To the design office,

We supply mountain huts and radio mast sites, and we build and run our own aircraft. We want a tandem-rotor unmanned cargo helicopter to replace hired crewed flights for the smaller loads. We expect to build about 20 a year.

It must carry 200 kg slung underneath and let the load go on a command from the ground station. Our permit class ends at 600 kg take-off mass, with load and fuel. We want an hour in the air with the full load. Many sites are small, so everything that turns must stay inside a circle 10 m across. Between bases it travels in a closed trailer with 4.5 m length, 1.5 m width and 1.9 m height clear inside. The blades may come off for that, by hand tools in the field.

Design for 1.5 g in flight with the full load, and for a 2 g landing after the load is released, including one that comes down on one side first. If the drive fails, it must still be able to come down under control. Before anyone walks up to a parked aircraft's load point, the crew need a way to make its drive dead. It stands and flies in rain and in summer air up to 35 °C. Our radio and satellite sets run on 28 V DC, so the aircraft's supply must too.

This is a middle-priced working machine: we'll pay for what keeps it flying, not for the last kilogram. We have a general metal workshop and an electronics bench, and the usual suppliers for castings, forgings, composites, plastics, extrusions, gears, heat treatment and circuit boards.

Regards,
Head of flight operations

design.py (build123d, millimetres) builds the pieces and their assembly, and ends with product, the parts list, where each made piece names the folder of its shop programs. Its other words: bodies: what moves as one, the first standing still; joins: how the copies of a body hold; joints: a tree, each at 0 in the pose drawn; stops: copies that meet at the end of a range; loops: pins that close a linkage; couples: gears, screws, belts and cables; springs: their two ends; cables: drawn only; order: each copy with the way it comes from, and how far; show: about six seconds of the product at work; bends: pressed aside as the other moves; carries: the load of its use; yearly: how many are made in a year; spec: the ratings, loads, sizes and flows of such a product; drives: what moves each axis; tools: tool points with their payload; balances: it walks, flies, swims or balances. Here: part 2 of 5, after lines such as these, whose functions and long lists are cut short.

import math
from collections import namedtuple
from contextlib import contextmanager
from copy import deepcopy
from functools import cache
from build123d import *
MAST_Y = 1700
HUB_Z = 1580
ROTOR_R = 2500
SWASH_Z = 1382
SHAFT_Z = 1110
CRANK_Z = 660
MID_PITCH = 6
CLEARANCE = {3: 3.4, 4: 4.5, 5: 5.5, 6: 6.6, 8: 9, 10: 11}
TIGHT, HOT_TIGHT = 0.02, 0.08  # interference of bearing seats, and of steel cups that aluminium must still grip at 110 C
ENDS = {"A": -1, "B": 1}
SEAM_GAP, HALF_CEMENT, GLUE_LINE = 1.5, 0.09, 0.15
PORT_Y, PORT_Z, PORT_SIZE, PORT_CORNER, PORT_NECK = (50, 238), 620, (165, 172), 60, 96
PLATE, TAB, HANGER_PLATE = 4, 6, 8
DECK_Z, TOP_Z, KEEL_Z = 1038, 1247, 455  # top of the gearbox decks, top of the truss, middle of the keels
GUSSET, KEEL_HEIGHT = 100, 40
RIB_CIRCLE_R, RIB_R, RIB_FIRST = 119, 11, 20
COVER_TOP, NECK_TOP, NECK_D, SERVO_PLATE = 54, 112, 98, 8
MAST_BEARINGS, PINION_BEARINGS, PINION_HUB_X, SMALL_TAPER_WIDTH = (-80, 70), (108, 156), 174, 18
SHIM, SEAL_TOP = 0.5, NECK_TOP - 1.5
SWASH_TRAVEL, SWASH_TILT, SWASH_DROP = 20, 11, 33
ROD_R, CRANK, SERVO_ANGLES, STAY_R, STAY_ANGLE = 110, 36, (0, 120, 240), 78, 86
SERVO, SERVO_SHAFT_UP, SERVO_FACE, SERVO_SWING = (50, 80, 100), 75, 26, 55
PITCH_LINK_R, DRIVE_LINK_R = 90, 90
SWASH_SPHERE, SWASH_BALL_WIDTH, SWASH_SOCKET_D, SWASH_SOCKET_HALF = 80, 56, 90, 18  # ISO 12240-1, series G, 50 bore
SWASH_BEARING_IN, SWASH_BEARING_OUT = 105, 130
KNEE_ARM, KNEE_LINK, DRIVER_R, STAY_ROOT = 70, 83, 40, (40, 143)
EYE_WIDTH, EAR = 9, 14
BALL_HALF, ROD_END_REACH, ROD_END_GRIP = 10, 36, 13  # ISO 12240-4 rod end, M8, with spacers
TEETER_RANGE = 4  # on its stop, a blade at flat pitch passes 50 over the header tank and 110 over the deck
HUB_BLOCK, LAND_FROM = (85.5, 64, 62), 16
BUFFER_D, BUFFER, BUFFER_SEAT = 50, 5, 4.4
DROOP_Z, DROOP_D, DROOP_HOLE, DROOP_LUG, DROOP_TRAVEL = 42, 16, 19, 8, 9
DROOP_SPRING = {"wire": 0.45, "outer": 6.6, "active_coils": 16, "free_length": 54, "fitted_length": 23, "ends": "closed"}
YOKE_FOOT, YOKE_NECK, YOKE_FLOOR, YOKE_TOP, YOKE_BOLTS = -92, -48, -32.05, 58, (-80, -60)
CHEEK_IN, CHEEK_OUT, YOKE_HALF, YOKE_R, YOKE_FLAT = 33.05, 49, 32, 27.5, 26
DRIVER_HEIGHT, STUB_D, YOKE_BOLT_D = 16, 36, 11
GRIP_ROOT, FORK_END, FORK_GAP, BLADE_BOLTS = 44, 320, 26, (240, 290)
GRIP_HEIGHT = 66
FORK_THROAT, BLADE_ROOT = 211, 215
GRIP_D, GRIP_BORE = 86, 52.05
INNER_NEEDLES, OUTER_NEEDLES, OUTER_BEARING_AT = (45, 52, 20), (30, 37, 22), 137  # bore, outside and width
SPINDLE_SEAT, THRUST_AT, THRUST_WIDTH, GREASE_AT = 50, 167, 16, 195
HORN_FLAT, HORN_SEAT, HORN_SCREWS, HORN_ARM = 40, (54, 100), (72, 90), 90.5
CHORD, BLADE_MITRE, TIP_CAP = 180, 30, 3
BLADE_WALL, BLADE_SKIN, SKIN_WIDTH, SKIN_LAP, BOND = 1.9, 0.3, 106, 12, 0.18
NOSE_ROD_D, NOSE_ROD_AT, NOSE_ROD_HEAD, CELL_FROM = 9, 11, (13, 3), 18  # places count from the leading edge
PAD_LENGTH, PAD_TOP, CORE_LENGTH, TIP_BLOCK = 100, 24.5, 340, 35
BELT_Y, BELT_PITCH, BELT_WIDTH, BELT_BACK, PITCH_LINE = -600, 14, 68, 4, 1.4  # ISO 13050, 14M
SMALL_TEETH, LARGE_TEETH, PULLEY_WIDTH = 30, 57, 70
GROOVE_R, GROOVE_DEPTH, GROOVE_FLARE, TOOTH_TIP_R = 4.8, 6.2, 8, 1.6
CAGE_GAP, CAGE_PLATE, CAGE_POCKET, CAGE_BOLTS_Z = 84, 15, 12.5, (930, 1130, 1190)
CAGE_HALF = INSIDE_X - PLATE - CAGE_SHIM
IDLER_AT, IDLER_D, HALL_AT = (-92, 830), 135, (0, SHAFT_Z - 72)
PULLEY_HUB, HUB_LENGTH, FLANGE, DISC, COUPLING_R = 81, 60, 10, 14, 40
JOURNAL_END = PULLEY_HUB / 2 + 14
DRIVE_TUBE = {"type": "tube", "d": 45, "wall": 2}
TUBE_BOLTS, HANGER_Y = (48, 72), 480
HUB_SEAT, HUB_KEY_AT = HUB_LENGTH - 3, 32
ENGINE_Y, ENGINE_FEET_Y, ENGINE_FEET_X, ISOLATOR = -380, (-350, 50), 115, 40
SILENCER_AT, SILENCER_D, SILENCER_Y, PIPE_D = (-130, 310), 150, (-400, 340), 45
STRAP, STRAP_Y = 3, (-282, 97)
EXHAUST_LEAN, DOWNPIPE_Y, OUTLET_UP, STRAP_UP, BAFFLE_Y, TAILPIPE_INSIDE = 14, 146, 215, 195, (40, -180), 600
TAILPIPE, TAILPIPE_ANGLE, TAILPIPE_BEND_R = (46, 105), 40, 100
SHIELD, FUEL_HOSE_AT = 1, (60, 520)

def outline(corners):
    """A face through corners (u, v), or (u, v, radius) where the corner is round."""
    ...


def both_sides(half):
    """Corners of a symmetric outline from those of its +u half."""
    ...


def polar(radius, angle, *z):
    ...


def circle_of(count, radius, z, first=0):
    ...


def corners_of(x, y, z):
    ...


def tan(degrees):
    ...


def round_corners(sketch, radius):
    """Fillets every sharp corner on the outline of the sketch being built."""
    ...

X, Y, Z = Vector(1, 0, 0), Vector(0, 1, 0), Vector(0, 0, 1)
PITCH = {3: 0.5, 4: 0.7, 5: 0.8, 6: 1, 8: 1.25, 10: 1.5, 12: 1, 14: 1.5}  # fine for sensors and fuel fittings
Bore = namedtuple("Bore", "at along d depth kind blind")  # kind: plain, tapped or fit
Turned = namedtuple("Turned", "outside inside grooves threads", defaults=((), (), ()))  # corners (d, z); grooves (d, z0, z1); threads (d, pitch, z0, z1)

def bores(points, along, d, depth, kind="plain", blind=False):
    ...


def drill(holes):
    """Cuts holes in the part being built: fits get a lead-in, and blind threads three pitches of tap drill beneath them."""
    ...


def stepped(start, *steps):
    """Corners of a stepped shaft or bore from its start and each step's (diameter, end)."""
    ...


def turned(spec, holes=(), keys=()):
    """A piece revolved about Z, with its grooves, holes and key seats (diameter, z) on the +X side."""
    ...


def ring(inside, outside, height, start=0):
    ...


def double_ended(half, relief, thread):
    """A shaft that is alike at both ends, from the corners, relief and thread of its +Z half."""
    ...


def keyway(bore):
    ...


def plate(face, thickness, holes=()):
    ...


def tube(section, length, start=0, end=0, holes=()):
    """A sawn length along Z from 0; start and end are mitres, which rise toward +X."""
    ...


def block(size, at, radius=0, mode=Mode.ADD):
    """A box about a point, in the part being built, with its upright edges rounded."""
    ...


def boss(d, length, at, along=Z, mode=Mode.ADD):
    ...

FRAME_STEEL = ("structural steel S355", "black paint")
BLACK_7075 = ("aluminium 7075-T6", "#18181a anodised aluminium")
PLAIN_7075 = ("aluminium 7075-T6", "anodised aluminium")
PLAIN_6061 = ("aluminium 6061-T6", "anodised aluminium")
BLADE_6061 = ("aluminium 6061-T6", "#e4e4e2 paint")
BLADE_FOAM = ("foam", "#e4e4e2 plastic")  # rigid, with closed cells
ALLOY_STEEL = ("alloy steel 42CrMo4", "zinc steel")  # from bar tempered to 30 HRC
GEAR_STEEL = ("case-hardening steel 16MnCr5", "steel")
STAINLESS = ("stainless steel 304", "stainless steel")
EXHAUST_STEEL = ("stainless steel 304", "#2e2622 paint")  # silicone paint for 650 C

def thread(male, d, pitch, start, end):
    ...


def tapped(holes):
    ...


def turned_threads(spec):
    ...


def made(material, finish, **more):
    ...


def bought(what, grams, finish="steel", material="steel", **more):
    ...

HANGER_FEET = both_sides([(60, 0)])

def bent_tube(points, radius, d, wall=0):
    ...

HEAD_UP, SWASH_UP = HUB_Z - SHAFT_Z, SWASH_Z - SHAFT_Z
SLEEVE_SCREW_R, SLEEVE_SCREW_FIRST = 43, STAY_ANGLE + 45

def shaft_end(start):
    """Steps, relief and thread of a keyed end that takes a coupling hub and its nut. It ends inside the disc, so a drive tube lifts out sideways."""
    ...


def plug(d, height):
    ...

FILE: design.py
@bought("oil sight glass M14 x 1.5 with captive seal", 15, "brass", "brass", threads=[thread(True, 14, PITCH[14], Z * 0, Z * -8)])
def make_sight_glass():
    return plug(14, 6)


NIPPLE_LENGTH = 22


def nipple(d, bore):
    with BuildPart() as part:
        add(plug(d, 6))
        boss(d - 2, NIPPLE_LENGTH, Z * 0)
        drill(bores([Z * -8], Z, bore, NIPPLE_LENGTH + 8))
    return part.part


@bought("hose nipple M12 x 1 with captive seal", 18, "brass", "brass", threads=[thread(True, 12, PITCH[12], Z * 0, Z * -8)])
def make_suction_nipple():
    return nipple(12, 8)


@bought("hose nipple M8 with 2.5 orifice", 10, "brass", "brass", threads=[thread(True, 8, PITCH[8], Z * 0, Z * -8)])
def make_oil_jet():
    return nipple(8, 2.5)


@bought("shaft seal DIN 3760 45 x 62 x 8 FKM", 20, "black rubber", "rubber FKM")
def make_lip_seal():
    """Lip and rubber jacket are drawn as fitted"""
    return turned(Turned(stepped(0, (62, 8)), [(45.03, 0), (45.03, 1), (50, 5), (50, 8)]))


# ================================================================ shafts and belt stage
def coupling_holes(z, along):
    """Three threads for the disc, and between them room for the heads of the other side's screws."""
    return bores(circle_of(3, COUPLING_R, z), along, 8, FLANGE, "tapped") + bores(circle_of(3, COUPLING_R, z, 60), along, 15, FLANGE)


COUPLING_HUB = Turned(stepped(0, (42, 3), (45, HUB_LENGTH - FLANGE), (102, HUB_LENGTH)), stepped(0, (28, HUB_SEAT), (38, HUB_LENGTH)))
COUPLING_HUB_HOLES = coupling_holes(HUB_LENGTH, -Z)
TUBE_FLANGE = Turned(stepped(-FLANGE, (102, 0), (40.8, 86)), stepped(-FLANGE, (25, 86)))
TUBE_FLANGE_HOLES = coupling_holes(-FLANGE, Z) + bores([(0, -21, z) for z in TUBE_BOLTS], Y, 8.1, 42)


@made(*ALLOY_STEEL)
def make_coupling_hub():
    with BuildPart() as part:
        add(turned(COUPLING_HUB, COUPLING_HUB_HOLES))
        keyway(28)
    return part.part


@made(*PLAIN_7075)
def make_tube_flange():
    """Bonded in while the tube runs true between centres, then bolted; the finished shaft is balanced."""
    return turned(TUBE_FLANGE, TUBE_FLANGE_HOLES)


def coupling_disc(inside, thickness):
    with BuildPart() as part:
        add(turned(ring(inside, 100, thickness, (DISC - thickness) / 2)))
        for at in circle_of(6, COUPLING_R, 0):
            boss(14, DISC, at)
        drill(bores(circle_of(6, COUPLING_R, 0), Z, 8.1, DISC))
    return part.part


@bought("flexible disc pack, 6 x M8 on 80, 400 N m", 190, "stainless steel", "stainless steel")
def make_disc_pack():
    return coupling_disc(58, 4)


@bought("corded elastic coupling disc with steel bushes, 6 x M8 on 80, 250 N m", 170, "black rubber")
def make_elastic_disc():
    """Lets the engine move on its isolators."""
    return coupling_disc(44, 12)


TUBE_START = JOURNAL_END + HUB_LENGTH + DISC + FLANGE  # from the middle of the belt
TUBE_LENGTH = {end: MAST_Y - side * BELT_Y - TUBE_START - (PINION_HUB_X + HUB_LENGTH + DISC + FLANGE) for end, side in ENDS.items()}
TUBE_HOLES = {end: bores([(0, -22.5, at) for z in TUBE_BOLTS for at in (z, length - z)], Y, 8.1, 45) for end, length in TUBE_LENGTH.items()}


@made(*FRAME_STEEL)
def make_short_drive_tube():
    return tube(DRIVE_TUBE, TUBE_LENGTH["A"], holes=TUBE_HOLES["A"])


@made(*FRAME_STEEL)
def make_long_drive_tube():
    return tube(DRIVE_TUBE, TUBE_LENGTH["B"], holes=TUBE_HOLES["B"])


HANGER = "centre support bearing with a rubber liner and concentric clamp collar for 45 tube"
HANGER_DROP = SHAFT_Z - (DECK_Z - PLATE + HANGER_PLATE)


@bought(HANGER, 750, "black paint")
def make_hanger_outer():
    with BuildPart() as part:
        boss(100, 24, Y * -12, Y)
        block((70, 24, HANGER_DROP), Z * -HANGER_DROP / 2)
        block((146, 30, 8), Z * (4 - HANGER_DROP), 6)
        drill(bores([Y * -12], Y, 56.5, 24) + bores([(*p, -HANGER_DROP) for p in HANGER_FEET], Z, CLEARANCE[8], 8))
    return part.part


@bought(HANGER, 300)
def make_hanger_inner():
    """Its slotted end slides along the tube with 0.3 of play until the collar is tightened; it is drawn tight."""
    with BuildPart() as part:
        add(turned(Turned(stepped(-15, (56, 15), (68, 27)), stepped(-15, (DRIVE_TUBE["d"] + 0.3, 10), (DRIVE_TUBE["d"] - 0.04, 27)))))
        block((30, 2, 12), (DRIVE_TUBE["d"] / 2 + 17, 0, 21), mode=Mode.SUBTRACT)
        boss(5, 22, (29.5, -11, 21), Y)
    return part.part


PULLEY_END = shaft_end(JOURNAL_END)
PULLEY_SHAFT_HALF = stepped(0, (35 + TIGHT / 2, JOURNAL_END - 1), *PULLEY_END[0])[1:]
PULLEY_SHAFT = double_ended(PULLEY_SHAFT_HALF, *PULLEY_END[1:])
PULLEY_SHAFT_KEYS = [(35, 0), (28, JOURNAL_END + HUB_KEY_AT), (28, -JOURNAL_END - HUB_KEY_AT)]
END_COLLAR, PULLEY_SPACER = ring(28.1, 42, HUB_SEAT), ring(35.1, 42, (PULLEY_HUB - PULLEY_WIDTH) / 2, PULLEY_WIDTH / 2)


@made(*ALLOY_STEEL, threads=turned_threads(PULLEY_SHAFT))
def make_pulley_shaft():
    return turned(PULLEY_SHAFT, keys=PULLEY_SHAFT_KEYS)


@made(*PLAIN_7075)
def make_end_collar():
    return turned(END_COLLAR)


@made(*STAINLESS)
def make_pulley_spacer():
    return turned(PULLEY_SPACER)


def pulley_radius(teeth):
    return teeth * BELT_PITCH / math.pi / 2 - PITCH_LINE


def pulley_blank(teeth):
    return ring(35.02, 2 * pulley_radius(teeth), PULLEY_WIDTH, -PULLEY_WIDTH / 2)


PULLEY_HOLES = bores(circle_of(3, 26, PULLEY_WIDTH / 2, 60), -Z, 8, PULLEY_WIDTH)  # they clock it while the grooves are cut from either face


def pulley_groove(teeth):
    """The ISO 13050 14M groove that lies on +X: a round bottom, flared flanks, and a radius on each tooth's tip."""
    rim = pulley_radius(teeth)
    apex, mouth = rim - GROOVE_DEPTH + GROOVE_R - GROOVE_R / math.sin(math.radians(GROOVE_FLARE)), rim + 10
    half = (mouth - apex) * tan(GROOVE_FLARE)
    with BuildSketch(mode=Mode.PRIVATE) as notched:
        Circle(rim)
        add(Rot(Z=180) * outline([(apex, 0, GROOVE_R), (mouth, -half), (mouth, half)]), mode=Mode.SUBTRACT)
        round_corners(notched, TOOTH_TIP_R)
    return Rot(Z=180) * (Face(Wire.make_circle(rim)) - notched.face())


def pulley(teeth, windows):
    with BuildPart() as part:
        add(turned(pulley_blank(teeth), PULLEY_HOLES))
        with BuildSketch():
            with PolarLocations(0, teeth):
                add(pulley_groove(teeth))
            with PolarLocations(0, 6):
                add(windows)
        extrude(amount=PULLEY_WIDTH, both=True, mode=Mode.SUBTRACT)
        keyway(35)
    return part.part


@made(*PLAIN_7075)
def make_small_pulley():
    return pulley(SMALL_TEETH, Pos(polar(40, 30)) * Circle(13))


@made(*PLAIN_7075)
def make_large_pulley():
    return pulley(LARGE_TEETH, outline([(33, -13, 9), (101, -53, 9), (116, 0, 60), (101, 53, 9), (33, 13, 9)]))


CAGE_LOWER = CRANK_Z - SHAFT_Z
IDLER_UP = IDLER_AT[1] - SHAFT_Z
CAGE_HOLES = (bores([(0, v, CAGE_PLATE) for v in (0, CAGE_LOWER)], -Z, 62 - TIGHT, CAGE_POCKET, "fit", True)
              + bores([(0, HALL_AT[1] - SHAFT_Z, CAGE_PLATE)], -Z, 12, CAGE_PLATE, "tapped")
              + [h for s in (-1, 1) for h in bores([(s * CAGE_HALF, z - SHAFT_Z, CAGE_PLATE / 2) for z in CAGE_BOLTS_Z], X * -s, 8, 15, "tapped", True)
                 + bores([(s * CAGE_HALF, IDLER_UP, CAGE_PLATE / 2)], X * -s, 8, 29, "tapped")
                 + bores([(s * 110, TOP_Z + 2 - SHAFT_Z, CAGE_PLATE / 2)], -Y, 6, 13, "tapped", True)])


def cage_face():
    """Origin on the upper shaft; the slots let the idler be set from either side."""
    with BuildSketch(mode=Mode.PRIVATE) as face:
        add(outline(both_sides([(38, CAGE_LOWER - 46, 25), (CAGE_HALF, IDLER_UP - 30, 20), (CAGE_HALF, TOP_Z + 2 - SHAFT_Z, 5)])))
        add(outline(both_sides([(30, 52, 12), (95, 120, 8)])), mode=Mode.SUBTRACT)
        for s in (-1, 1):
            for window in ([(50, 35), (106, 92), (106, -130), (50, -35)], [(20, -40), (106, -185), (106, -250), (20, -250)], [(16, -268), (66, -268), (66, -345), (36, -405), (16, -405)]):
                add(outline([(s * u, v, 9) for u, v in window]), mode=Mode.SUBTRACT)
        with Locations((0, 0), (0, CAGE_LOWER)):
            Circle(55 / 2, mode=Mode.SUBTRACT)
        with Locations(*both_sides([(IDLER_AT[0], IDLER_UP)])):
            SlotCenterToCenter(18, CLEARANCE[10], mode=Mode.SUBTRACT)
    return face.sketch


@made(*PLAIN_6061)
def make_cage_plate():
    return plate(cage_face(), CAGE_PLATE, CAGE_HOLES)


IDLER = Turned(stepped(-39, (IDLER_D + 10, 39)), stepped(-39, (35 - TIGHT, -29), (30, 29), (35 - TIGHT, 39)), [(IDLER_D, -35, 35)])
IDLER_HOLES = bores(circle_of(6, 43, 39), -Z, 34, 79)
IDLER_SPINDLE = Turned(stepped(-CAGE_GAP / 2, (17 + TIGHT / 2, -29), (21, 29), (17 + TIGHT / 2, CAGE_GAP / 2)))
IDLER_SPINDLE_HOLES = [h for s in (-1, 1) for h in bores([Z * s * CAGE_GAP / 2], Z * -s, 10, 18, "tapped", True)]


@made(*PLAIN_7075)
def make_idler():
    """As large as the small pulley, for it bends the belt backward; its flanges keep the belt in line."""
    return turned(IDLER, IDLER_HOLES)


@made(*ALLOY_STEEL)
def make_idler_spindle():
    return turned(IDLER_SPINDLE, IDLER_SPINDLE_HOLES)


@bought("toothed belt 14M-1540, 68 wide, carbon cord", 820, "black rubber", "rubber")
def make_belt():
    """Drawn without its teeth"""
    def loop(grow):
        wheels = [(Vector(0, 0), pulley_radius(LARGE_TEETH) + grow), (Vector(IDLER_AT[0], IDLER_UP), grow - BELT_BACK - IDLER_D / 2),
                  (Vector(0, CAGE_LOWER), pulley_radius(SMALL_TEETH) + grow)]
        sides = [(b - a).normalized().rotate(Axis.Z, -math.degrees(math.acos((r - s) / (b - a).length))) for (a, r), (b, s) in zip(wheels, wheels[1:] + wheels)]
        middles = (Y, (sides[0] + sides[1]).normalized(), -Y)
        arcs = [Edge.make_three_point_arc(c + sides[k - 1] * r, c + middles[k] * r, c + sides[k] * r) for k, (c, r) in enumerate(wheels)]
        return Face(Wire(arcs + [Edge.make_line(a @ 1, b @ 0) for a, b in zip(arcs, arcs[1:] + arcs)]))

    with BuildPart() as part:
        extrude(loop(BELT_BACK) - loop(0), BELT_WIDTH / 2, both=True)
    return part.part


@bought("inductive speed pickup M12 x 1, 4 mm range on aluminium, 28 V", 40, threads=[thread(True, 12, 1, Z * 0, Z * -20)])
def make_speed_pickup():
    """Counts the spokes of the large pulley across a gap of 2."""
    with BuildPart() as part:
        add(plug(12, 5))
        boss(12, 44, Z * -20)
    return part.part


# ================================================================ servos and swashplate
SERVO_UNIT = "sealed brushless geared servo with absolute encoder, 28 V 140 W, 9.4 A peak, 32 N m, RS-485"
SERVO_FEET = [(x, SERVO_FACE + y) for x in (-17, 17) for y in (-6, SERVO[1] + 6)]
SERVO_SOCKETS = {name: Vector(SERVO[0] / 2 + 12, SERVO_FACE + SERVO[1] / 2, z) for name, z in (("power", 35), ("signal", 60))}  # keyed
SERVO_PLACES = [Rot(Z=angle) * Pos(ROD_R - CRANK) for angle in SERVO_ANGLES]
SERVO_PLATE_HOLES = bores([(place * Pos(*foot, SERVO_PLATE)).position for place in SERVO_PLACES for foot in SERVO_FEET], -Z, 5, SERVO_PLATE, "tapped")


@made(*PLAIN_6061)
def make_servo_plate():
    with BuildSketch() as face:
        Circle(130)
        with Locations(*[place * Pos(Y=SERVO_FACE + SERVO[1] / 2) for place in SERVO_PLACES]):
            RectangleRounded(SERVO[0] + 4, SERVO[1] + 30, 8)
        Circle(99.5 / 2, mode=Mode.SUBTRACT)
        with PolarLocations(RIB_CIRCLE_R, 6, RIB_FIRST):
            Circle(CLEARANCE[8] / 2, mode=Mode.SUBTRACT)
        with PolarLocations(88, 3, -28):
            Circle(25, mode=Mode.SUBTRACT)
    return plate(face.sketch, SERVO_PLATE, SERVO_PLATE_HOLES)


@bought(SERVO_UNIT, 1400, "#18181a anodised aluminium", "aluminium")
def make_servo():
    width, depth, height = SERVO
    with BuildPart() as part:
        block(SERVO, (0, SERVO_FACE + depth / 2, height / 2), 5)
        block((width - 4, depth + 22, 5), (0, SERVO_FACE + depth / 2, 2.5), 4)
        for socket in SERVO_SOCKETS.values():
            boss(16, 12, socket, -X)
        drill(bores([(0, SERVO_FACE, SERVO_SHAFT_UP)], Y, 16.2, 20) + bores(SERVO_FEET, Z, CLEARANCE[5], 5))
    return part.part


CRANK_THICKNESS, CRANK_HEX, CRANK_HEX_PLAY = 12, 12, 0.16
CRANK_HUB, CRANK_TAIL, CRANK_SLIT, CRANK_SLIT_END, PINCH_AT = 14, 19, 1.5, 18, Vector(-11, 11, CRANK_THICKNESS / 2)
SERVO_OUTPUT_HOLES = bores([Z * (CRANK_THICKNESS - 0.5)], -Z, 6, 14, "tapped", True)


@bought(SERVO_UNIT, 45, threads=tapped(SERVO_OUTPUT_HOLES))
def make_servo_output():
    with BuildPart() as part:
        with BuildSketch():
            RegularPolygon((CRANK_HEX - CRANK_HEX_PLAY) / 2, 6, major_radius=False)
        extrude(amount=CRANK_THICKNESS - 0.5)
        boss(16, 23.9, (0, 0, 0), -Z)
        drill(SERVO_OUTPUT_HOLES)
    return part.part


CRANK_HOLES = bores([(CRANK, 0, CRANK_THICKNESS)], -Z, 8, CRANK_THICKNESS, "tapped") + bores([(CRANK_SLIT_END, 0, CRANK_THICKNESS)], -Z, 4, CRANK_THICKNESS)
PINCH_HOLES = (bores([(PINCH_AT.X, CRANK_HUB, PINCH_AT.Z)], -Y, 10, CRANK_HUB - PINCH_AT.Y, blind=True)
               + bores([PINCH_AT], -Y, CLEARANCE[5], PINCH_AT.Y, blind=True) + bores([(PINCH_AT.X, 0, PINCH_AT.Z)], -Y, 5, CRANK_HUB, "tapped"))


def crank_face():
    side = [(-CRANK_TAIL, CRANK_HUB, 2), (0, CRANK_HUB), (CRANK + 9, 9, 8)]
    return outline([(u, -v, *radius) for u, v, *radius in side] + side[::-1])


@made(*BLACK_7075)
def make_servo_crank():
    """A pinch screw at 4 N m draws the slit hub onto the servo's hexagon, so the play of the fit doesn't reach the blades."""
    with BuildSketch() as face:
        add(crank_face())
        RegularPolygon(CRANK_HEX / 2, 6, major_radius=False, mode=Mode.SUBTRACT)
        with Locations((CRANK_SLIT_END, 0)):
            Rectangle(CRANK_SLIT_END + CRANK_TAIL, CRANK_SLIT, align=(Align.MAX, Align.CENTER), mode=Mode.SUBTRACT)
    return plate(face.sketch, CRANK_THICKNESS, CRANK_HOLES + PINCH_HOLES)


@bought("wide washer DIN 9021 M6", 3)
def make_crank_washer():
    return turned(ring(6.4, 18, 1.6))


SLIDE_STOP = SWASH_BALL_WIDTH / 2 + SWASH_TRAVEL
SLEEVE_FOOT, SLEEVE_NECK, SLEEVE_THREAD, STOP_HEIGHT = SEAL_TOP + 0.1, SWASH_UP + SLIDE_STOP, 49, 10
SLEEVE_TOP = SLEEVE_NECK + STOP_HEIGHT
SLEEVE = Turned(stepped(SLEEVE_FOOT, (61.92, NECK_TOP), (100, NECK_TOP + 10), (54, SWASH_UP - SLIDE_STOP), (49.94, SLEEVE_NECK), (SLEEVE_THREAD, SLEEVE_TOP)),
                stepped(SLEEVE_FOOT, (45.5, SLEEVE_TOP)), [(47.6, SLEEVE_NECK, SLEEVE_NECK + 2.5)], [(SLEEVE_THREAD, 1, SLEEVE_NECK + 2.5, SLEEVE_TOP)])
SLEEVE_HOLES = bores(circle_of(4, SLEEVE_SCREW_R, NECK_TOP, SLEEVE_SCREW_FIRST), Z, CLEARANCE[5], 10) + bores([polar(STAY_ROOT[0], STAY_ANGLE, NECK_TOP)], Z, 8, 10, "tapped")
STOP_RING = ring(SLEEVE_THREAD, 56, STOP_HEIGHT)._replace(threads=[(SLEEVE_THREAD, 1, 0, STOP_HEIGHT)])
STOP_RING_HOLES = [h for s in (-1, 1) for h in bores([(s * 28, 0, STOP_HEIGHT / 2)], X * -s, 4, 4.5)]  # for a pin spanner


@made(*PLAIN_7075, threads=turned_threads(SLEEVE))
def make_guide_sleeve():
    return turned(SLEEVE, SLEEVE_HOLES)


@made(*PLAIN_7075, threads=turned_threads(STOP_RING))
def make_stop_ring():
    return turned(STOP_RING, STOP_RING_HOLES)


SWASH_BALL = "spherical plain bearing GE 50 FW, PTFE lined, 17 degrees of tilt"


@bought(SWASH_BALL, 900)
def make_swash_ball():
    with BuildPart() as part:
        Sphere(SWASH_SPHERE / 2)
        Cylinder(SWASH_SPHERE, SWASH_BALL_WIDTH, mode=Mode.INTERSECT)
        Cylinder(25, SWASH_BALL_WIDTH, mode=Mode.SUBTRACT)
    return part.part


@bought(SWASH_BALL, 480)
def make_swash_socket():
    with BuildPart() as part:
        add(turned(ring(50, SWASH_SOCKET_D, 2 * SWASH_SOCKET_HALF, -SWASH_SOCKET_HALF)))
        Sphere(SWASH_SPHERE / 2 + 0.05, mode=Mode.SUBTRACT)
    return part.part


def ear(radius, angle):
    """Plan of a lug whose flank carries a rod end at that radius and angle."""
    return Rot(Z=angle) * outline([(30, BALL_HALF), (radius + 11, BALL_HALF, 2), (radius + 11, BALL_HALF + EAR, 4), (30, BALL_HALF + EAR)])


def ear_holes(ears, z):
    return [Bore(Vector(radius, BALL_HALF, z).rotate(Axis.Z, angle), Y.rotate(Axis.Z, angle), 8, EAR, "tapped", False) for radius, angle in ears]


FIXED_EARS = [(ROD_R, angle) for angle in SERVO_ANGLES] + [(STAY_R, STAY_ANGLE)]
TURNING_EARS = [(DRIVE_LINK_R, 0), (PITCH_LINK_R, 90), (DRIVE_LINK_R, 180), (PITCH_LINK_R, 270)]
EAR_HEIGHT = 16
SWASH_SHOULDERS = (SWASH_BEARING_IN + 7, SWASH_BEARING_OUT - 7, SWASH_SOCKET_D - 6)
FIXED_RING = Turned(stepped(-SWASH_DROP - EAR_HEIGHT / 2, (234, EAR_HEIGHT / 2 - SWASH_DROP), (SWASH_SHOULDERS[0], -6.5), (SWASH_BEARING_IN + TIGHT, SWASH_SOCKET_HALF)),
                    stepped(-SWASH_DROP - EAR_HEIGHT / 2, (SWASH_SHOULDERS[2], -SWASH_SOCKET_HALF), (SWASH_SOCKET_D - TIGHT, SWASH_SOCKET_HALF)))
TURNING_RING = Turned(stepped(-10, (210, 10)), stepped(-10, (SWASH_BEARING_OUT - TIGHT, 6.5), (SWASH_SHOULDERS[1], 10)))
CAP_SCREW_R, CAP_TOP, RETAINER_SCREW_R, RETAINER_SCREW_FIRST = (SWASH_SOCKET_D + SWASH_BEARING_IN) / 4, SWASH_SOCKET_HALF + 4, SWASH_BEARING_OUT / 2 + 5, 50
FIXED_RING_HOLES = ear_holes(FIXED_EARS, -SWASH_DROP) + bores(circle_of(4, CAP_SCREW_R, SWASH_SOCKET_HALF), -Z, 3, 8, "tapped", True)
TURNING_RING_HOLES = ear_holes(TURNING_EARS, 0) + bores(circle_of(4, RETAINER_SCREW_R, -10, RETAINER_SCREW_FIRST), Z, 4, 11, "tapped", True)
SWASH_CAP = Turned(stepped(6.5, (SWASH_SHOULDERS[0], CAP_TOP)), stepped(6.5, (SWASH_BEARING_IN + 0.2, SWASH_SOCKET_HALF), (SWASH_SHOULDERS[2], CAP_TOP)))
SWASH_CAP_HOLES = bores(circle_of(4, CAP_SCREW_R, CAP_TOP), -Z, CLEARANCE[3], 4)
RETAINER = Turned(stepped(-13, (SWASH_BEARING_OUT + 20, -10), (SWASH_BEARING_OUT - 0.1, -6.5)), stepped(-13, (SWASH_SHOULDERS[1], -6.5)))
RETAINER_HOLES = bores(circle_of(4, RETAINER_SCREW_R, -13, RETAINER_SCREW_FIRST), Z, CLEARANCE[4], 3)


def swash_ring(blank, radius, ears, holes):
    with BuildPart() as part:
        with BuildSketch() as plan:
            Circle(radius)
            add([ear(*at) for at in ears])
            round_corners(plan, 5.5)
        extrude(amount=50, both=True)
        add(turned(blank), mode=Mode.INTERSECT)
        drill(holes)
    return part.part


@made(*BLACK_7075)
def make_fixed_ring():
    return swash_ring(FIXED_RING, SWASH_BEARING_IN / 2 + 6, FIXED_EARS, FIXED_RING_HOLES)


@made(*BLACK_7075)
def make_turning_ring():
    return swash_ring(TURNING_RING, SWASH_BEARING_OUT / 2 + 10, TURNING_EARS, TURNING_RING_HOLES)


@made(*BLACK_7075)
def make_swash_cap():
    return turned(SWASH_CAP, SWASH_CAP_HOLES)


@made(*BLACK_7075)
def make_swash_retainer():
    return turned(RETAINER, RETAINER_HOLES)


def rod_end():
    with BuildPart() as part:
        Cylinder(12, 9)
        boss(8.6, 6, X * 9, X)
        boss(13, ROD_END_REACH - 14, X * 14, X)
        boss(8, 20, X * ROD_END_REACH, -X, Mode.SUBTRACT)
        Sphere(8, mode=Mode.SUBTRACT)
    return part.part


def rod_end_ball():
    with BuildPart() as part:
        Sphere(7.95)
        Cylinder(5.1, 2 * BALL_HALF)
        Cylinder(4.02, 2 * BALL_HALF, mode=Mode.SUBTRACT)
    return part.part


ROD_END, FINE_ROD_END = "rod end ISO 12240-4 M8 female, with spacers", "rod end ISO 12240-4 M8 x 1 female, with spacers"


@bought(ROD_END, 32, threads=[thread(False, 8, 1.25, X * ROD_END_REACH, X * 16)])
def make_rod_end():
    return rod_end()


@bought(ROD_END, 10)
def make_rod_end_ball():
    return rod_end_ball()


@bought(FINE_ROD_END, 32, threads=[thread(False, 8, 1, X * ROD_END_REACH, X * 16)])
def make_fine_rod_end():
    return rod_end()


@bought(FINE_ROD_END, 10)
def make_fine_rod_end_ball():
    return rod_end_ball()


LINK_HALF = round((HUB_Z - SWASH_Z + PITCH_LINK_R * tan(MID_PITCH)) / 2) - ROD_END_REACH + ROD_END_GRIP
PITCH_LINK = Turned(stepped(-LINK_HALF, (8, 25 - LINK_HALF), (11, LINK_HALF - 25), (8, LINK_HALF)), (),
                    [(6.2, 22 - LINK_HALF, 25 - LINK_HALF), (6.2, LINK_HALF - 25, LINK_HALF - 22)], [(8, 1.25, -LINK_HALF, 22 - LINK_HALF), (8, 1, LINK_HALF - 22, LINK_HALF)])
PITCH_LINK_HOLES = bores([X * 5.5], -X, 3, 11)


@made(*STAINLESS, threads=turned_threads(PITCH_LINK))
def make_pitch_link():
    """Its two threads differ in pitch: one turn with a tommy bar tracks the blade by 0.16 degrees."""
    return turned(PITCH_LINK, PITCH_LINK_HOLES)


KNEE_ARM_HOLES = bores([(0, 0, 10), (KNEE_ARM, 0, 10)], -Z, 7.98, 20, "fit")


def knee_arm_side():
    with BuildSketch(Plane.XZ, mode=Mode.PRIVATE) as side:
        with Locations((KNEE_ARM / 2, 0)):
            Rectangle(KNEE_ARM + 18, 22)
        with Locations((0, 0), (KNEE_ARM, 0)):
            RectangleRounded(32, EYE_WIDTH + 0.2, 3.5, mode=Mode.SUBTRACT)
    return side.sketch


@made(*BLACK_7075)
def make_knee_arm():
    with BuildPart() as part:
        with BuildSketch():
            with Locations((KNEE_ARM / 2, 0)):
                SlotCenterToCenter(KNEE_ARM, 16)
        extrude(amount=10, both=True)
        extrude(knee_arm_side(), 10, both=True, mode=Mode.INTERSECT)
        drill(KNEE_ARM_HOLES)
    return part.part


def eye_bolt(length):
    with BuildPart() as part:
        Cylinder(9, EYE_WIDTH)
        boss(8, length, (0, 0, 0), X)
        Cylinder(4.02, EYE_WIDTH, mode=Mode.SUBTRACT)
    return part.part


@bought("eye bolt DIN 444 M8 x 60", 32, "blackened steel", threads=[thread(True, 8, 1.25, X * 60, X * 30)])
def make_knee_link():
    return eye_bolt(KNEE_LINK - ROD_END_REACH + ROD_END_GRIP)


@bought("eye bolt DIN 444 M8 x 30", 20, "blackened steel", threads=[thread(True, 8, 1.25, X * 30, X * 12)])
def make_stay_eye():
    return eye_bolt(30)


DRIVER_HOLES = (bores(both_sides([(DRIVER_R, -EYE_WIDTH / 2, 0)]), Y, 8.03, EYE_WIDTH, "fit") + bores([Z * -DRIVER_HEIGHT / 2], Z, STUB_D, DRIVER_HEIGHT, "fit")
                + bores([Y * YOKE_FLAT], -Y, 6, YOKE_FLAT - STUB_D / 2 + 1, "tapped"))


@made(*BLACK_7075)
def make_swash_driver():
    with BuildPart() as part:
        with BuildSketch() as plan:
            Circle(YOKE_FLAT)
            RectangleRounded(2 * DRIVER_R + 16, EYE_WIDTH, 1)
            round_corners(plan, 4.5)
        extrude(amount=DRIVER_HEIGHT / 2, both=True)
        drill(DRIVER_HOLES)
    return part.part


# ================================================================ rotor head and blades
HEAD_CAP_SCREWS = (12.5, (CHEEK_IN + CHEEK_OUT) / 2)
YOKE_HOLES = (bores([Z * YOKE_FOOT], Z, STUB_D, YOKE_FLOOR - YOKE_FOOT, "fit") + bores([Y * CHEEK_OUT], -Y, 20.97, 2 * CHEEK_OUT, "fit")
              + bores([Z * YOKE_FLOOR], -Z, BUFFER_D, BUFFER_SEAT, blind=True)
              + bores([(0, YOKE_FLAT, z) for z in YOKE_BOLTS], -Y, YOKE_BOLT_D + 0.02, 2 * YOKE_FLAT, "reamed") + bores(corners_of(*HEAD_CAP_SCREWS, YOKE_TOP), -Z, 5, 12, "tapped", True)
              + bores([(0, CHEEK_OUT, DROOP_Z)], -Y, DROOP_D, CHEEK_OUT - CHEEK_IN, "fit") + bores([(0, -CHEEK_OUT, DROOP_Z)], Y, CLEARANCE[5], CHEEK_OUT - CHEEK_IN)
              + bores([(0, -CHEEK_OUT, DROOP_Z)], Y, 7, DROOP_SPRING["fitted_length"] - DROOP_TRAVEL, blind=True))


def yoke_side():
    return Plane.YZ * outline([*both_sides([(CHEEK_OUT + 1, YOKE_TOP + 1), (CHEEK_OUT + 1, YOKE_FOOT)]), *both_sides([(-CHEEK_IN, YOKE_TOP + 1), (-CHEEK_IN, YOKE_FLOOR, 6.5)])])


@made(*BLACK_7075)
def make_yoke():
    with BuildPart() as part:
        with BuildSketch(Plane.XZ):
            add(outline(both_sides([(YOKE_HALF, YOKE_NECK), (YOKE_HALF, -20, 20), (18, 25, 30), (18, YOKE_TOP)])))
        extrude(amount=CHEEK_OUT, both=True)
        extrude(yoke_side(), 2 * YOKE_HALF, both=True, mode=Mode.INTERSECT)
        with BuildSketch(Plane.XY.offset(YOKE_FOOT)):
            Circle(YOKE_R)
            Rectangle(2 * YOKE_HALF, 2 * YOKE_FLAT, mode=Mode.INTERSECT)
        extrude(amount=YOKE_NECK - YOKE_FOOT)
        drill(YOKE_HOLES)
    return part.part


@made("rubber NBR", "black rubber")
def make_teeter_stop():
    """Cushions the last two degrees before the hub block lands on the yoke's floor."""
    return plate(Circle(BUFFER_D / 2), BUFFER)


HEAD_CAP = Turned([(90, 0), (105, 6), (105, 9), (96, 12)])
HEAD_CAP_HOLES = bores(corners_of(*HEAD_CAP_SCREWS, 12), -Z, CLEARANCE[5], 12) + bores(corners_of(*HEAD_CAP_SCREWS, 12), -Z, 10, 5.5, blind=True)


@made(*BLACK_7075)
def make_head_cap():
    return turned(HEAD_CAP, HEAD_CAP_HOLES)


HUB_BLOCK_HOLES = (bores([X * HUB_BLOCK[0] / 2], -X, SPINDLE_SEAT, HUB_BLOCK[0], "fit") + bores([Y * HUB_BLOCK[1] / 2], -Y, 14.97, HUB_BLOCK[1], "fit")
                   + bores([(0, HUB_BLOCK[1] / 2, DROOP_Z)], -Y, DROOP_HOLE, 2 * DROOP_LUG))
LUG_FOOT, LUG_TOP = HUB_BLOCK[2] / 2 + 0.5, DROOP_Z + 13.5


def hub_block_side():
    """The two lands underneath lie flat on the yoke's floor at the ends of the teeter range."""
    half, sole = HUB_BLOCK[0] / 2 + 3, -HUB_BLOCK[2] / 2
    land = lambda x: (x, sole + (x - LAND_FROM) * tan(TEETER_RANGE))
    return Plane.XZ * outline([land(0), *both_sides([land(half), (half, LUG_FOOT), (30, LUG_FOOT, 8), (13, LUG_TOP + 3)])])


@made(*BLACK_7075)
def make_hub_block():
    y, z = HUB_BLOCK[1] / 2, HUB_BLOCK[2] / 2
    with BuildPart() as part:
        with BuildSketch(Plane.YZ):
            add(outline([(-y, -z, 8), (y, -z, 8), (y, LUG_TOP, 1), (y - DROOP_LUG, LUG_TOP, 1), (y - DROOP_LUG, z, 8.5), (-y, z, 8)]))
        extrude(amount=HUB_BLOCK[0] / 2, both=True)
        extrude(hub_block_side(), HUB_BLOCK[1], both=True, mode=Mode.INTERSECT)
        drill(HUB_BLOCK_HOLES)
    return part.part


DROOP_TIP = HUB_BLOCK[1] / 2 - DROOP_LUG
DROOP_PLUNGER = Turned(stepped(DROOP_TIP, (DROOP_D - 0.08, CHEEK_OUT), (20, CHEEK_OUT + 6)))
DROOP_PLUNGER_HOLES = bores([Z * DROOP_TIP], Z, 5, 14, "tapped", True)


@made(*ALLOY_STEEL)
def make_droop_plunger():
    """Holds a slow or parked rotor within 2.1 degrees of level; above half speed it flies out and frees the teeter"""
    return turned(DROOP_PLUNGER, DROOP_PLUNGER_HOLES)


@made(*STAINLESS)
def make_droop_spring():
    with BuildPart() as part:
        with BuildSketch():
            Circle(DROOP_SPRING["outer"] / 2)
            Circle(DROOP_SPRING["outer"] / 2 - DROOP_SPRING["wire"], mode=Mode.SUBTRACT)
        extrude(amount=DROOP_SPRING["fitted_length"])
    return part.part


SPACER_AT = THRUST_AT + THRUST_WIDTH
NUT_AT = SPACER_AT + 5

SPINDLE_SEATS = (SPINDLE_SEAT - 0.03, INNER_NEEDLES[0] - 0.01, OUTER_NEEDLES[0] - 0.01)
SPINDLE_HALF = [(SPINDLE_SEATS[0], GRIP_ROOT - 6), *stepped(GRIP_ROOT - 2, (SPINDLE_SEATS[1], GRIP_ROOT + INNER_NEEDLES[2] + 2)), (42, OUTER_BEARING_AT - 20), (32, OUTER_BEARING_AT - 2),
                *stepped(OUTER_BEARING_AT - 2, (SPINDLE_SEATS[2], SPACER_AT), (20, NUT_AT + 21))]
SPINDLE = double_ended(SPINDLE_HALF, (17.8, SPACER_AT, SPACER_AT + 3.2), (20, 1.5, SPACER_AT + 3.2, NUT_AT + 21))
SPINDLE_HOLES = bores([Y * SPINDLE_SEAT / 2], -Y, 15.02, SPINDLE_SEAT, "reamed")
PIN_HALF = CHEEK_OUT + 1.1
TEETER_PIN = Turned(stepped(-PIN_HALF - 16, (10, -PIN_HALF), (15, PIN_HALF), (28, PIN_HALF + 4)), (), [(7.8, -PIN_HALF - 2.4, -PIN_HALF)], [(10, 1.5, -PIN_HALF - 16, -PIN_HALF - 2.4)])
GRIP_SPACER = ring(20.1, 48, NUT_AT - SPACER_AT)


@made(ALLOY_STEEL[0], "steel", threads=turned_threads(SPINDLE))
def make_spindle():
    """Carries the pull of one blade straight through to the other. With the grips it keeps the first lead-lag mode at 1.35 times the rotor's speed."""
    return turned(SPINDLE, SPINDLE_HOLES)


@made(*GEAR_STEEL, threads=turned_threads(TEETER_PIN))
def make_teeter_pin():
    """Its head, and a washer that the nut draws against its shoulder, hold it in and cover both needle cups."""
    return turned(TEETER_PIN)


@bought("wide washer DIN 9021 M10", 12)
def make_pin_washer():
    return turned(ring(10.5, 30, 2.5))


@made(*ALLOY_STEEL)
def make_grip_spacer():
    return turned(GRIP_SPACER)


def needle_cup(bore, outside, width):
    """A drawn cup takes its size from its seat, which in light alloy is R6: 0.03 under."""
    return turned(ring(bore + 0.03, outside, width))


@bought("full-complement drawn cup needle bearing HN 1516", 17)
def make_needle_bearing():
    return needle_cup(15, 21, 15.9)


@bought("plain thrust washer 15 x 28 x 1", 3, "bronze", "bronze")
def make_thrust_washer():
    return turned(ring(15.2, 28, 1))


@bought("sealed drawn cup needle bearing HK 4520 2RS", 58)
def make_root_bearing():
    return needle_cup(*INNER_NEEDLES)


@bought("sealed drawn cup needle bearing HK 3022 RS", 42)
def make_grip_bearing():
    return needle_cup(*OUTER_NEEDLES)


@bought("plain thrust washer 45 x 60 x 1", 11, "bronze", "bronze")
def make_grip_washer():
    return turned(ring(INNER_NEEDLES[0] + 0.2, 60, 1))


@bought("end cap seal 52 x 7", 14, "black rubber", "rubber NBR")
def make_grip_seal():
    return turned(Turned(stepped(-7, (52.1, 0)), stepped(-7, (48, -1.5), (0, 0))))


@bought("flush grease nipple DIN 3405 M6", 2, "blackened steel", threads=[thread(True, 6, 1, Z * 0, Z * -8)])
def make_grease_nipple():
    return plug(6, 3)


GRIP = Turned([*stepped(GRIP_ROOT, (GRIP_D, FORK_END - 24)), (GRIP_HEIGHT - 4, FORK_END)],
              stepped(GRIP_ROOT, (INNER_NEEDLES[1] - 0.03, GRIP_ROOT + INNER_NEEDLES[2]), (49, OUTER_BEARING_AT), (OUTER_NEEDLES[1] - 0.03, OUTER_BEARING_AT + OUTER_NEEDLES[2]),
                      (33, THRUST_AT), (GRIP_BORE, FORK_END)))
GRIP_HOLES = (bores([(0, HORN_FLAT, z) for z in HORN_SCREWS], -Y, 6, 16.5, "tapped") + bores([(0, -GRIP_D / 2, GREASE_AT)], Y, 6, 18, "tapped")
              + bores([(GRIP_HEIGHT / 2, 0, z) for z in BLADE_BOLTS], -X, 14.03, GRIP_HEIGHT, "fit"))


def fork_side():
    with BuildSketch(Plane.XZ, mode=Mode.PRIVATE) as side:
        Rectangle(GRIP_HEIGHT, FORK_END + 2, align=(Align.CENTER, Align.MIN))
        with Locations((0, FORK_THROAT)):
            RectangleRounded(FORK_GAP, FORK_END, 6.5, align=(Align.CENTER, Align.MIN), mode=Mode.SUBTRACT)
    return side.sketch


@made(*BLACK_7075)
def make_grip():
    """Barrel and jaws are one piece; the bore runs on through the jaws, and the blade's root pads lie in it."""
    with BuildPart() as part:
        add(turned(GRIP))
        extrude(fork_side(), GRIP_D, both=True, mode=Mode.INTERSECT)
        block((GRIP_D, 10, HORN_SEAT[1] - HORN_SEAT[0]), (0, HORN_FLAT + 5, sum(HORN_SEAT) / 2), mode=Mode.SUBTRACT)
        drill(GRIP_HOLES)
    return part.part


HORN_HOLES = bores([(x, HORN_FLAT + 10, 0) for x in HORN_SCREWS], -Y, CLEARANCE[6], 10) + bores([(BALL_HALF, HORN_ARM, 0)], X, 8, EAR, "tapped")


@made(*BLACK_7075)
def make_pitch_horn():
    """Its foot is keyed between the shoulders of its seat on the grip."""
    tip, back, (heel, toe) = HORN_ARM + 10, BALL_HALF + EAR, (HORN_SEAT[0] + 0.02, HORN_SEAT[1] - 0.02)
    with BuildPart() as part:
        with BuildSketch():
            add(outline([(heel, HORN_FLAT), (toe, HORN_FLAT), (toe, HORN_FLAT + 10, 3), (heel + 10, HORN_FLAT + 10, 5.5), (heel + 2, 68, 10), (back, 82, 5.5), (back, tip, 3), (BALL_HALF, tip, 3),
                         (BALL_HALF, 74, 10), (heel - 6, HORN_FLAT + 11, 5.5), (heel, HORN_FLAT + 5, 5.5)]))
        extrude(amount=9, both=True)
        drill(HORN_HOLES)
    return part.part


def aerofoil(share, side, inset=0):
    """A point of NACA 23012 at a share of the chord, on the upper (1) or lower (-1) side; the nose looks toward +X from the quarter chord."""
    half = 0.6 * (0.2969 * math.sqrt(share) - 0.126 * share - 0.3516 * share ** 2 + 0.2843 * share ** 3 - 0.1015 * share ** 4) + 0.004 * share ** 2
    camber = 15.957 / 6 * (share ** 3 - 3 * 0.2025 * share ** 2 + 0.2025 ** 2 * (3 - 0.2025) * share if share < 0.2025 else 0.2025 ** 3 * (1 - share))
    return (0.25 - share) * CHORD, (camber + side * half) * CHORD - side * inset


def skin_line(first, last, side, inset=0):
    return [aerofoil(first + (last - first) * k / 8, side, inset) for k in range(9)]


SKIN_FROM = 1 - SKIN_WIDTH / CHORD
BLADE_LIFT = 3  # the camber line at the quarter chord, which lies on the pitch axis
BLADE_TIP = ROTOR_R - TIP_CAP
NOSE_ROD_CENTRE = aerofoil(NOSE_ROD_AT / CHORD, 0)
REBATE = BLADE_SKIN + GLUE_LINE


def skin_way(side):
    """The direction in which a skin runs from its rebate to the trailing edge, where it is bonded to the other."""
    return (Vector(-0.75 * CHORD, side * (BLADE_SKIN + GLUE_LINE / 4)) - aerofoil(SKIN_FROM, side)).normalized()


def on_skin(side, aft, inset=0):
    """A point so far behind the front edge of a skin, and so far under its outer face."""
    return Vector(aerofoil(SKIN_FROM, side)) + skin_way(side) * aft + Z.cross(skin_way(side)) * side * inset


def in_arcs(curve, stations):
    """A curve as an extrusion die is drawn: a pair of tangent arcs from each station (a share of its length) to the next."""
    arcs = []
    for s, t in zip(stations, stations[1:]):
        chord, mean, turn = curve @ t - curve @ s, curve % s + curve % t, curve % s - curve % t
        arm = chord.dot(chord) / (chord.dot(mean) + math.hypot(chord.dot(mean), turn.length * chord.length))
        meet = (curve @ s + curve @ t + turn * arm) / 2
        arcs += [Edge.make_tangent_arc(curve @ s, curve % s, meet), Edge.make_tangent_arc(curve @ t, -(curve % t), meet)]
    return arcs


def behind_nose(*corners):
    """The face between the aerofoil's nose and straight lines from the lower rebate, through the corners, to the upper one."""
    shares = [SKIN_FROM * (1 - math.cos(math.pi * k / 16)) for k in range(9)]
    nose = Edge.make_spline([aerofoil(s, 1) for s in shares[:0:-1]] + [aerofoil(s, -1) for s in shares])
    return Face(Wire([*in_arcs(nose, (0, 0.2, 0.35, 0.44, 0.48, 0.51, 0.53, 0.56, 0.62, 0.75, 1)), *Wire.make_polygon([nose @ 1, *corners, nose @ 0], close=False).edges()]))


def blade_cell(inset=0):
    """The hollow of the spar."""
    wall, first = BLADE_WALL + inset, (CELL_FROM + inset) / CHORD
    upper, lower = (Edge.make_spline([*skin_line(first, SKIN_FROM - 0.06, side, wall), *(on_skin(side, aft, REBATE + wall) for aft in (0, SKIN_LAP - wall))]) for side in (1, -1))
    cell = Face(Wire([*(arc for side in (upper, lower) for arc in in_arcs(side, (0, 0.3, 0.7, 1))), *(Edge.make_line(upper @ end, lower @ end) for end in (0, 1))]))
    return cell.fillet_2d(2 - inset, cell.edges().filter_by(GeomType.LINE).vertices())


def spar_section():
    lower, upper = ([on_skin(side, aft, REBATE) for aft in (0, SKIN_LAP)] for side in (-1, 1))
    return behind_nose(*lower, *upper[::-1]) - blade_cell() - Pos(NOSE_ROD_CENTRE) * Face(Wire.make_circle(NOSE_ROD_D / 2 + BOND))


def foam_section():
    """A wedge from the spar's back to where the skins are 1 apart."""
    return outline([tuple(on_skin(side, aft, REBATE))[:2] for side, aft in ((1, SKIN_LAP + GLUE_LINE), (1, SKIN_WIDTH - 7), (-1, SKIN_WIDTH - 7), (-1, SKIN_LAP + GLUE_LINE))])


def pad_section(side):
    """Fills the grip's bore above (1) or below (-1) the blade, with a flat for the drill to start on."""
    half = (GRIP_BORE / 2 - 4) / CHORD
    seat = Edge.make_spline(skin_line(0.25 - half, 0.25 + half, side, -BOND))
    a, b, top = seat @ 0, seat @ 1, BLADE_LIFT + side * PAD_TOP
    return Face(Wire([seat, *Wire.make_polygon([b, (b.X, top), (a.X, top), a], close=False).edges()])) & Pos(Y=BLADE_LIFT) * Face(Wire.make_circle(GRIP_BORE / 2 - 0.04))


def root_holes(stations, d=14.03, kind="reamed"):
    return bores([(0, BLADE_LIFT + PAD_TOP, z) for z in stations], -Y, d, 2 * PAD_TOP, kind)


def spar_holes(hand):
    """They clear the bolts: pads and core are bonded on the pins of a fixture, and their glue lines take up what the extrusions stray."""
    return root_holes([hand * z for z in BLADE_BOLTS], 14.5, "plain")


def blade(hand):
    """The spar runs along +Z for the anticlockwise rotor (hand 1), along -Z for the other."""
    with BuildPart() as part:
        extrude(Pos(Z=hand * BLADE_ROOT) * spar_section(), BLADE_TIP - BLADE_ROOT, dir=Z * hand)
        drill(spar_holes(hand))
    return part.part


@made(*BLADE_6061)
def make_anticlockwise_blade():
    return blade(1)


@made(*BLADE_6061)
def make_clockwise_blade():
    return blade(-1)


NOSE_ROD_LENGTH = BLADE_TIP - BLADE_ROOT - 1


@made("mild steel S235", "grey paint")
def make_nose_rod():
    """Brings the blade's centre of gravity to the quarter chord. It is bonded all along, and its head bears on the spar's root"""
    with BuildPart() as part:
        boss(NOSE_ROD_D, NOSE_ROD_LENGTH, Z * 0)
        boss(*NOSE_ROD_HEAD, Z * 0, -Z)
    return part.part


def mitre_at(x):
    """The radius at which skins and foam begin."""
    return BLADE_ROOT - x * tan(BLADE_MITRE)


@made(*BLADE_6061)
def make_blade_skin():
    """Lies with X aft from its front edge and Y along the span; it fits either side of either hand."""
    front = aerofoil(SKIN_FROM, 0)[0]
    return plate(outline([(GLUE_LINE, mitre_at(front)), (SKIN_WIDTH, mitre_at(front - SKIN_WIDTH)), (SKIN_WIDTH, BLADE_TIP), (GLUE_LINE, BLADE_TIP)]), BLADE_SKIN)


def blade_foam(hand):
    with BuildPart() as part:
        extrude(foam_section(), BLADE_TIP, dir=Z * hand)
        split(bisect_by=Plane(Z * hand * BLADE_ROOT, z_dir=(tan(BLADE_MITRE), 0, hand)))
    return part.part


@made(*BLADE_FOAM)
def make_anticlockwise_foam():
    return blade_foam(1)


@made(*BLADE_FOAM)
def make_clockwise_foam():
    return blade_foam(-1)


CORE_OFFSET = (CORE_LENGTH - PAD_LENGTH) / 2
PAD_HOLES = root_holes([z - sum(BLADE_BOLTS) / 2 for z in BLADE_BOLTS])
CORE_HOLES = root_holes([h.at.Z + end * CORE_OFFSET for h in PAD_HOLES for end in (-1, 1)])
TIP_SCREWS, TRIM_WEIGHTS = ([(x, BLADE_LIFT - 0.2) for x in xs] for xs in ((20, -31), (4, -14)))
TIP_BLOCK_HOLES = (bores([(*at, TIP_BLOCK / 2) for at in TRIM_WEIGHTS], -Z, 10, TIP_BLOCK, "tapped")
                   + [h for end in (-1, 1) for h in bores([(*at, end * TIP_BLOCK / 2) for at in TIP_SCREWS], Z * -end, 4, 11, "tapped", True)])


def blade_fitting(section, length=PAD_LENGTH, holes=PAD_HOLES):
    with BuildPart() as part:
        extrude(section, length / 2, both=True)
        drill(holes)
    return part.part


@made(*PLAIN_6061)
def make_root_core():
    """Stiffens the blade where it bends most; drilled at both ends, it fits either hand."""
    return blade_fitting(blade_cell(BOND), CORE_LENGTH, CORE_HOLES)


@made(*PLAIN_6061)
def make_upper_root_pad():
    return blade_fitting(pad_section(1))


@made(*PLAIN_6061)
def make_lower_root_pad():
    return blade_fitting(pad_section(-1))


@made(*PLAIN_6061)
def make_tip_block():
    """Holds two set screws under the tip cap; their lengths, up to 30, are chosen to balance a pair of blades"""
    return blade_fitting(blade_cell(BOND), TIP_BLOCK, TIP_BLOCK_HOLES)


@made("aluminium 5052-H32", BLADE_6061[1])
def make_tip_cap():
    return plate(behind_nose(on_skin(-1, SKIN_WIDTH), on_skin(1, SKIN_WIDTH)), TIP_CAP, bores(TIP_SCREWS, Z, CLEARANCE[4], TIP_CAP))


# ================================================================ engine, exhaust, cooling and fuel
ENGINE = "liquid-cooled turbocharged flat-four petrol engine, 100 kW at 5500 rpm, with intercooler, starter, 28 V 100 A generator and control unit"
BEARER_Z = KEEL_Z + KEEL_HEIGHT / 2
ENGINE_FOOT_Z = BEARER_Z + 6 + ISOLATOR
ENGINE_ORIGIN = Vector(0, ENGINE_Y, CRANK_Z)
EXHAUST_STUD, STRAP_BOLT = 38, 13
EXHAUST = Plane((SILENCER_AT[0], 0, SILENCER_AT[1]), x_dir=Z.rotate(Axis.Y, EXHAUST_LEAN), z_dir=Y)  # Z along the silencer, X up toward the engine


def over_silencer(up, across, y):
    """A point of the exhaust's frame, in the engine's own coordinates."""
    return EXHAUST.from_local_coords((up, across, y)) - ENGINE_ORIGIN


STRAP_SEATS = [(y - side * STRAP / 2, side) for y, side in zip(STRAP_Y, (-1, 1))]  # y of each lug's face, and the way it looks
ENGINE_HOLES = (bores([over_silencer(OUTLET_UP, s * EXHAUST_STUD, DOWNPIPE_Y) for s in (-1, 1)], EXHAUST.x_dir, 8, 14, "tapped", True)
                + [h for y, side in STRAP_SEATS for h in bores([over_silencer(STRAP_UP, s * STRAP_BOLT, y) for s in (-1, 1)], Y * -side, 8, 15, "tapped")])
INLET_END = Vector(-345, -PORT_Y[0] - 10, PORT_Z)
TURBO_AT, INTERCOOLER_AT = (120, 650), (-150, 15, 835)


@bought(ENGINE, 76000, "#1c1c1e paint", "aluminium", threads=tapped(ENGINE_HOLES))
def make_engine():
    """Origin on the crankshaft at the output face."""
    at = lambda x, y, z: Vector(x, y, z) - ENGINE_ORIGIN
    duct = lambda d, *corners: bent_tube(corners, 0.56 * d, d)
    outlet = lambda up: over_silencer(OUTLET_UP + up, 0, DOWNPIPE_Y)
    with BuildPart() as part:
        with BuildSketch(Plane.XZ):
            RectangleRounded(180, 250, 50)
        extrude(amount=-470)
        boss(150, 50, at(0, 90, CRANK_Z), Y)  # generator
        boss(75, 150, at(70, -10, CRANK_Z + 135), Y)  # starter
        block((190, 290, 90), at(0, -185, CRANK_Z + 165), 35)  # intake plenum
        block((130, 150, 34), at(0, -185, CRANK_Z + 225), 8)  # control unit
        block((250, 250, 45), at(0, -130, ENGINE_FOOT_Z + 30.5), 20)  # exhaust collector
        for side in (-1, 1):
            for y in PORT_Y:
                boss(140, 90, at(side * 80, -y, CRANK_Z - 22), X * side)
                with BuildSketch(Plane(at(side * 160, -y, PORT_Z + 10), x_dir=Y, z_dir=X * side)):
                    RectangleRounded(182, 190, 40)
                extrude(amount=72)  # cylinder head
                with BuildSketch(Plane(at(side * 232, -y, PORT_Z + 5), x_dir=Y, z_dir=X * side)):
                    RectangleRounded(150, 150, 50)
                extrude(amount=22, taper=15)  # rocker cover
                boss(36, 170, at(side * 195, -y * 0.8 - 45, 700), Vector(-side, 0, 1))  # intake runner
        add(Plane(at(0, *TURBO_AT), z_dir=-X) * turned(Turned(stepped(135, (112, 190), (60, 212), (120, 250)))))  # lagged turbine, bearing housing, compressor
        add(duct(60, INLET_END - ENGINE_ORIGIN, at(-287, INLET_END.Y, PORT_Z), at(-287, *TURBO_AT), at(-245, *TURBO_AT)))  # filter to compressor
        add(duct(44, at(-231, TURBO_AT[0], 690), at(-215, TURBO_AT[0], INTERCOOLER_AT[2]), at(-215, 50, INTERCOOLER_AT[2])))  # charge pipe
        block((190, 130, 60), at(*INTERCOOLER_AT), 10)
        boss(120, 65, at(*INTERCOOLER_AT))  # the intercooler's fan
        add(duct(42, at(-65, -30, 556), at(-65, 100, 556), at(-162, 112, 570), at(-162, TURBO_AT[0], 630)))  # collector to turbine
        add(duct(50, at(-150, *TURBO_AT), outlet(135), outlet(10)))  # turbine outlet
        for up in range(26, 60, 8):
            boss(60, 4, outlet(up), EXHAUST.x_dir)  # its bellows
        with BuildSketch(Plane(outlet(0), x_dir=EXHAUST.y_dir, z_dir=EXHAUST.x_dir)):
            SlotOverall(104, 60)
        extrude(amount=20)
        for y, side in STRAP_SEATS:
            with BuildSketch(Plane(over_silencer(STRAP_UP + 35, 0, y), x_dir=EXHAUST.x_dir, z_dir=Y * -side)):
                RectangleRounded(94, 46, 6)
            extrude(amount=15)  # lug for the silencer
        for y in ENGINE_FEET_Y:
            block((2 * ENGINE_FEET_X + 44, 44, 12), at(0, y, ENGINE_FOOT_Z + 6), 12)
            block((90, 36, 30), at(0, y, ENGINE_FOOT_Z + 20))
            drill(bores([at(x, y, ENGINE_FOOT_Z) for x in (-ENGINE_FEET_X, ENGINE_FEET_X)], Z, CLEARANCE[10], 12))
        drill(ENGINE_HOLES + bores([(0, 0, 0)], Y, 60.2, 400) + bores([outlet(0)], EXHAUST.x_dir, 42, 60) + bores([INLET_END - ENGINE_ORIGIN], X, 54, 22))
    return part.part


def spline_section(play=0):
    """The crankshaft's splines, drawn as a hexagon"""
    return Face(Wire.make_polygon(circle_of(6, 20 + play, 0)))


@bought(ENGINE, 9000)
def make_crankshaft():
    with BuildPart() as part:
        boss(60, 409.9, Z * 10, -Z)
        extrude(spline_section(), 60, dir=Z)
    return part.part


CLUTCH_END = ENGINE_Y - BELT_Y - JOURNAL_END - HUB_LENGTH - DISC
CLUTCH_HOLES = bores(circle_of(3, COUPLING_R, CLUTCH_END, 60), -Z, 8, 14, "tapped", True) + bores(circle_of(3, COUPLING_R, CLUTCH_END), -Z, 15, 10) + bores([Z * CLUTCH_END], -Z, 30, 10)


@bought("centrifugal clutch with sprag freewheel, 250 N m", 6500, threads=tapped(CLUTCH_HOLES))
def make_clutch():
    with BuildPart() as part:
        add(turned(Turned(stepped(10, (70, 16), (180, CLUTCH_END - 18), (104, CLUTCH_END))), CLUTCH_HOLES))
        extrude(spline_section(), 62, dir=Z, mode=Mode.SUBTRACT)
    return part.part


ISOLATOR_HOLES = bores([Z * 0], Z, 10, 17, "tapped") + bores([Z * ISOLATOR], -Z, 10, 17, "tapped")


@bought("rubber-metal isolator 60 x 40 with steel interleaves, 2500 N/mm, M10 both ends", 290, "black rubber", threads=tapped(ISOLATOR_HOLES))
def make_isolator():
    """The engine is lined up while it rests on four of these; full torque then moves its crankshaft by 0.2."""
    return turned(Turned(stepped(0, (60, ISOLATOR))), ISOLATOR_HOLES)


@bought("conical air filter, 60 neck", 380, "black rubber", "rubber")
def make_air_filter():
    return turned(Turned([*stepped(-22, (74, -2), (118, 12)), (110, 12), (78, 76), (84, 76), (84, 84), (66, 92)], stepped(-22, (60, 0), (54, 72), (0, 92))))


SILENCER_TUBE = {"type": "tube", "d": SILENCER_D, "wall": 1}
PIPE = {"type": "tube", "d": PIPE_D, "wall": 1.5}
SILENCER_LENGTH = SILENCER_Y[1] - SILENCER_Y[0]
SILENCER_HOLES = bores([(SILENCER_D / 2, 0, DOWNPIPE_Y - SILENCER_Y[0])], -X, PIPE_D, 8)
TAILPIPE_CORNER = Z * (TAILPIPE_INSIDE + TAILPIPE[0])
TAILPIPE_BENDS = ([Z * 0, TAILPIPE_CORNER, TAILPIPE_CORNER + Z.rotate(Axis.Y, TAILPIPE_ANGLE) * TAILPIPE[1]], TAILPIPE_BEND_R, PIPE_D, PIPE["wall"])
DOWNPIPE_LENGTH = OUTLET_UP - 62


@made(*EXHAUST_STEEL)
def make_silencer_drum():
    return tube(SILENCER_TUBE, SILENCER_LENGTH, holes=SILENCER_HOLES)


@made(*EXHAUST_STEEL)
def make_silencer_end():
    return plate(Circle(SILENCER_D / 2), 1.5)


@made(*EXHAUST_STEEL)
def make_silencer_outlet():
    return plate(Circle(SILENCER_D / 2), 1.5, bores([Z * 0], Z, PIPE_D + 0.2, 1.5))


@made(*STAINLESS)
def make_silencer_baffle():
    """The gas passes two of these to the far chamber, and returns through the tailpipe"""
    return plate(Circle(SILENCER_D / 2 - SILENCER_TUBE["wall"] - 0.25), SHIELD, bores([Z * 0], Z, PIPE_D + 0.2, SHIELD) + bores(circle_of(12, 52, 0), Z, 16, SHIELD))
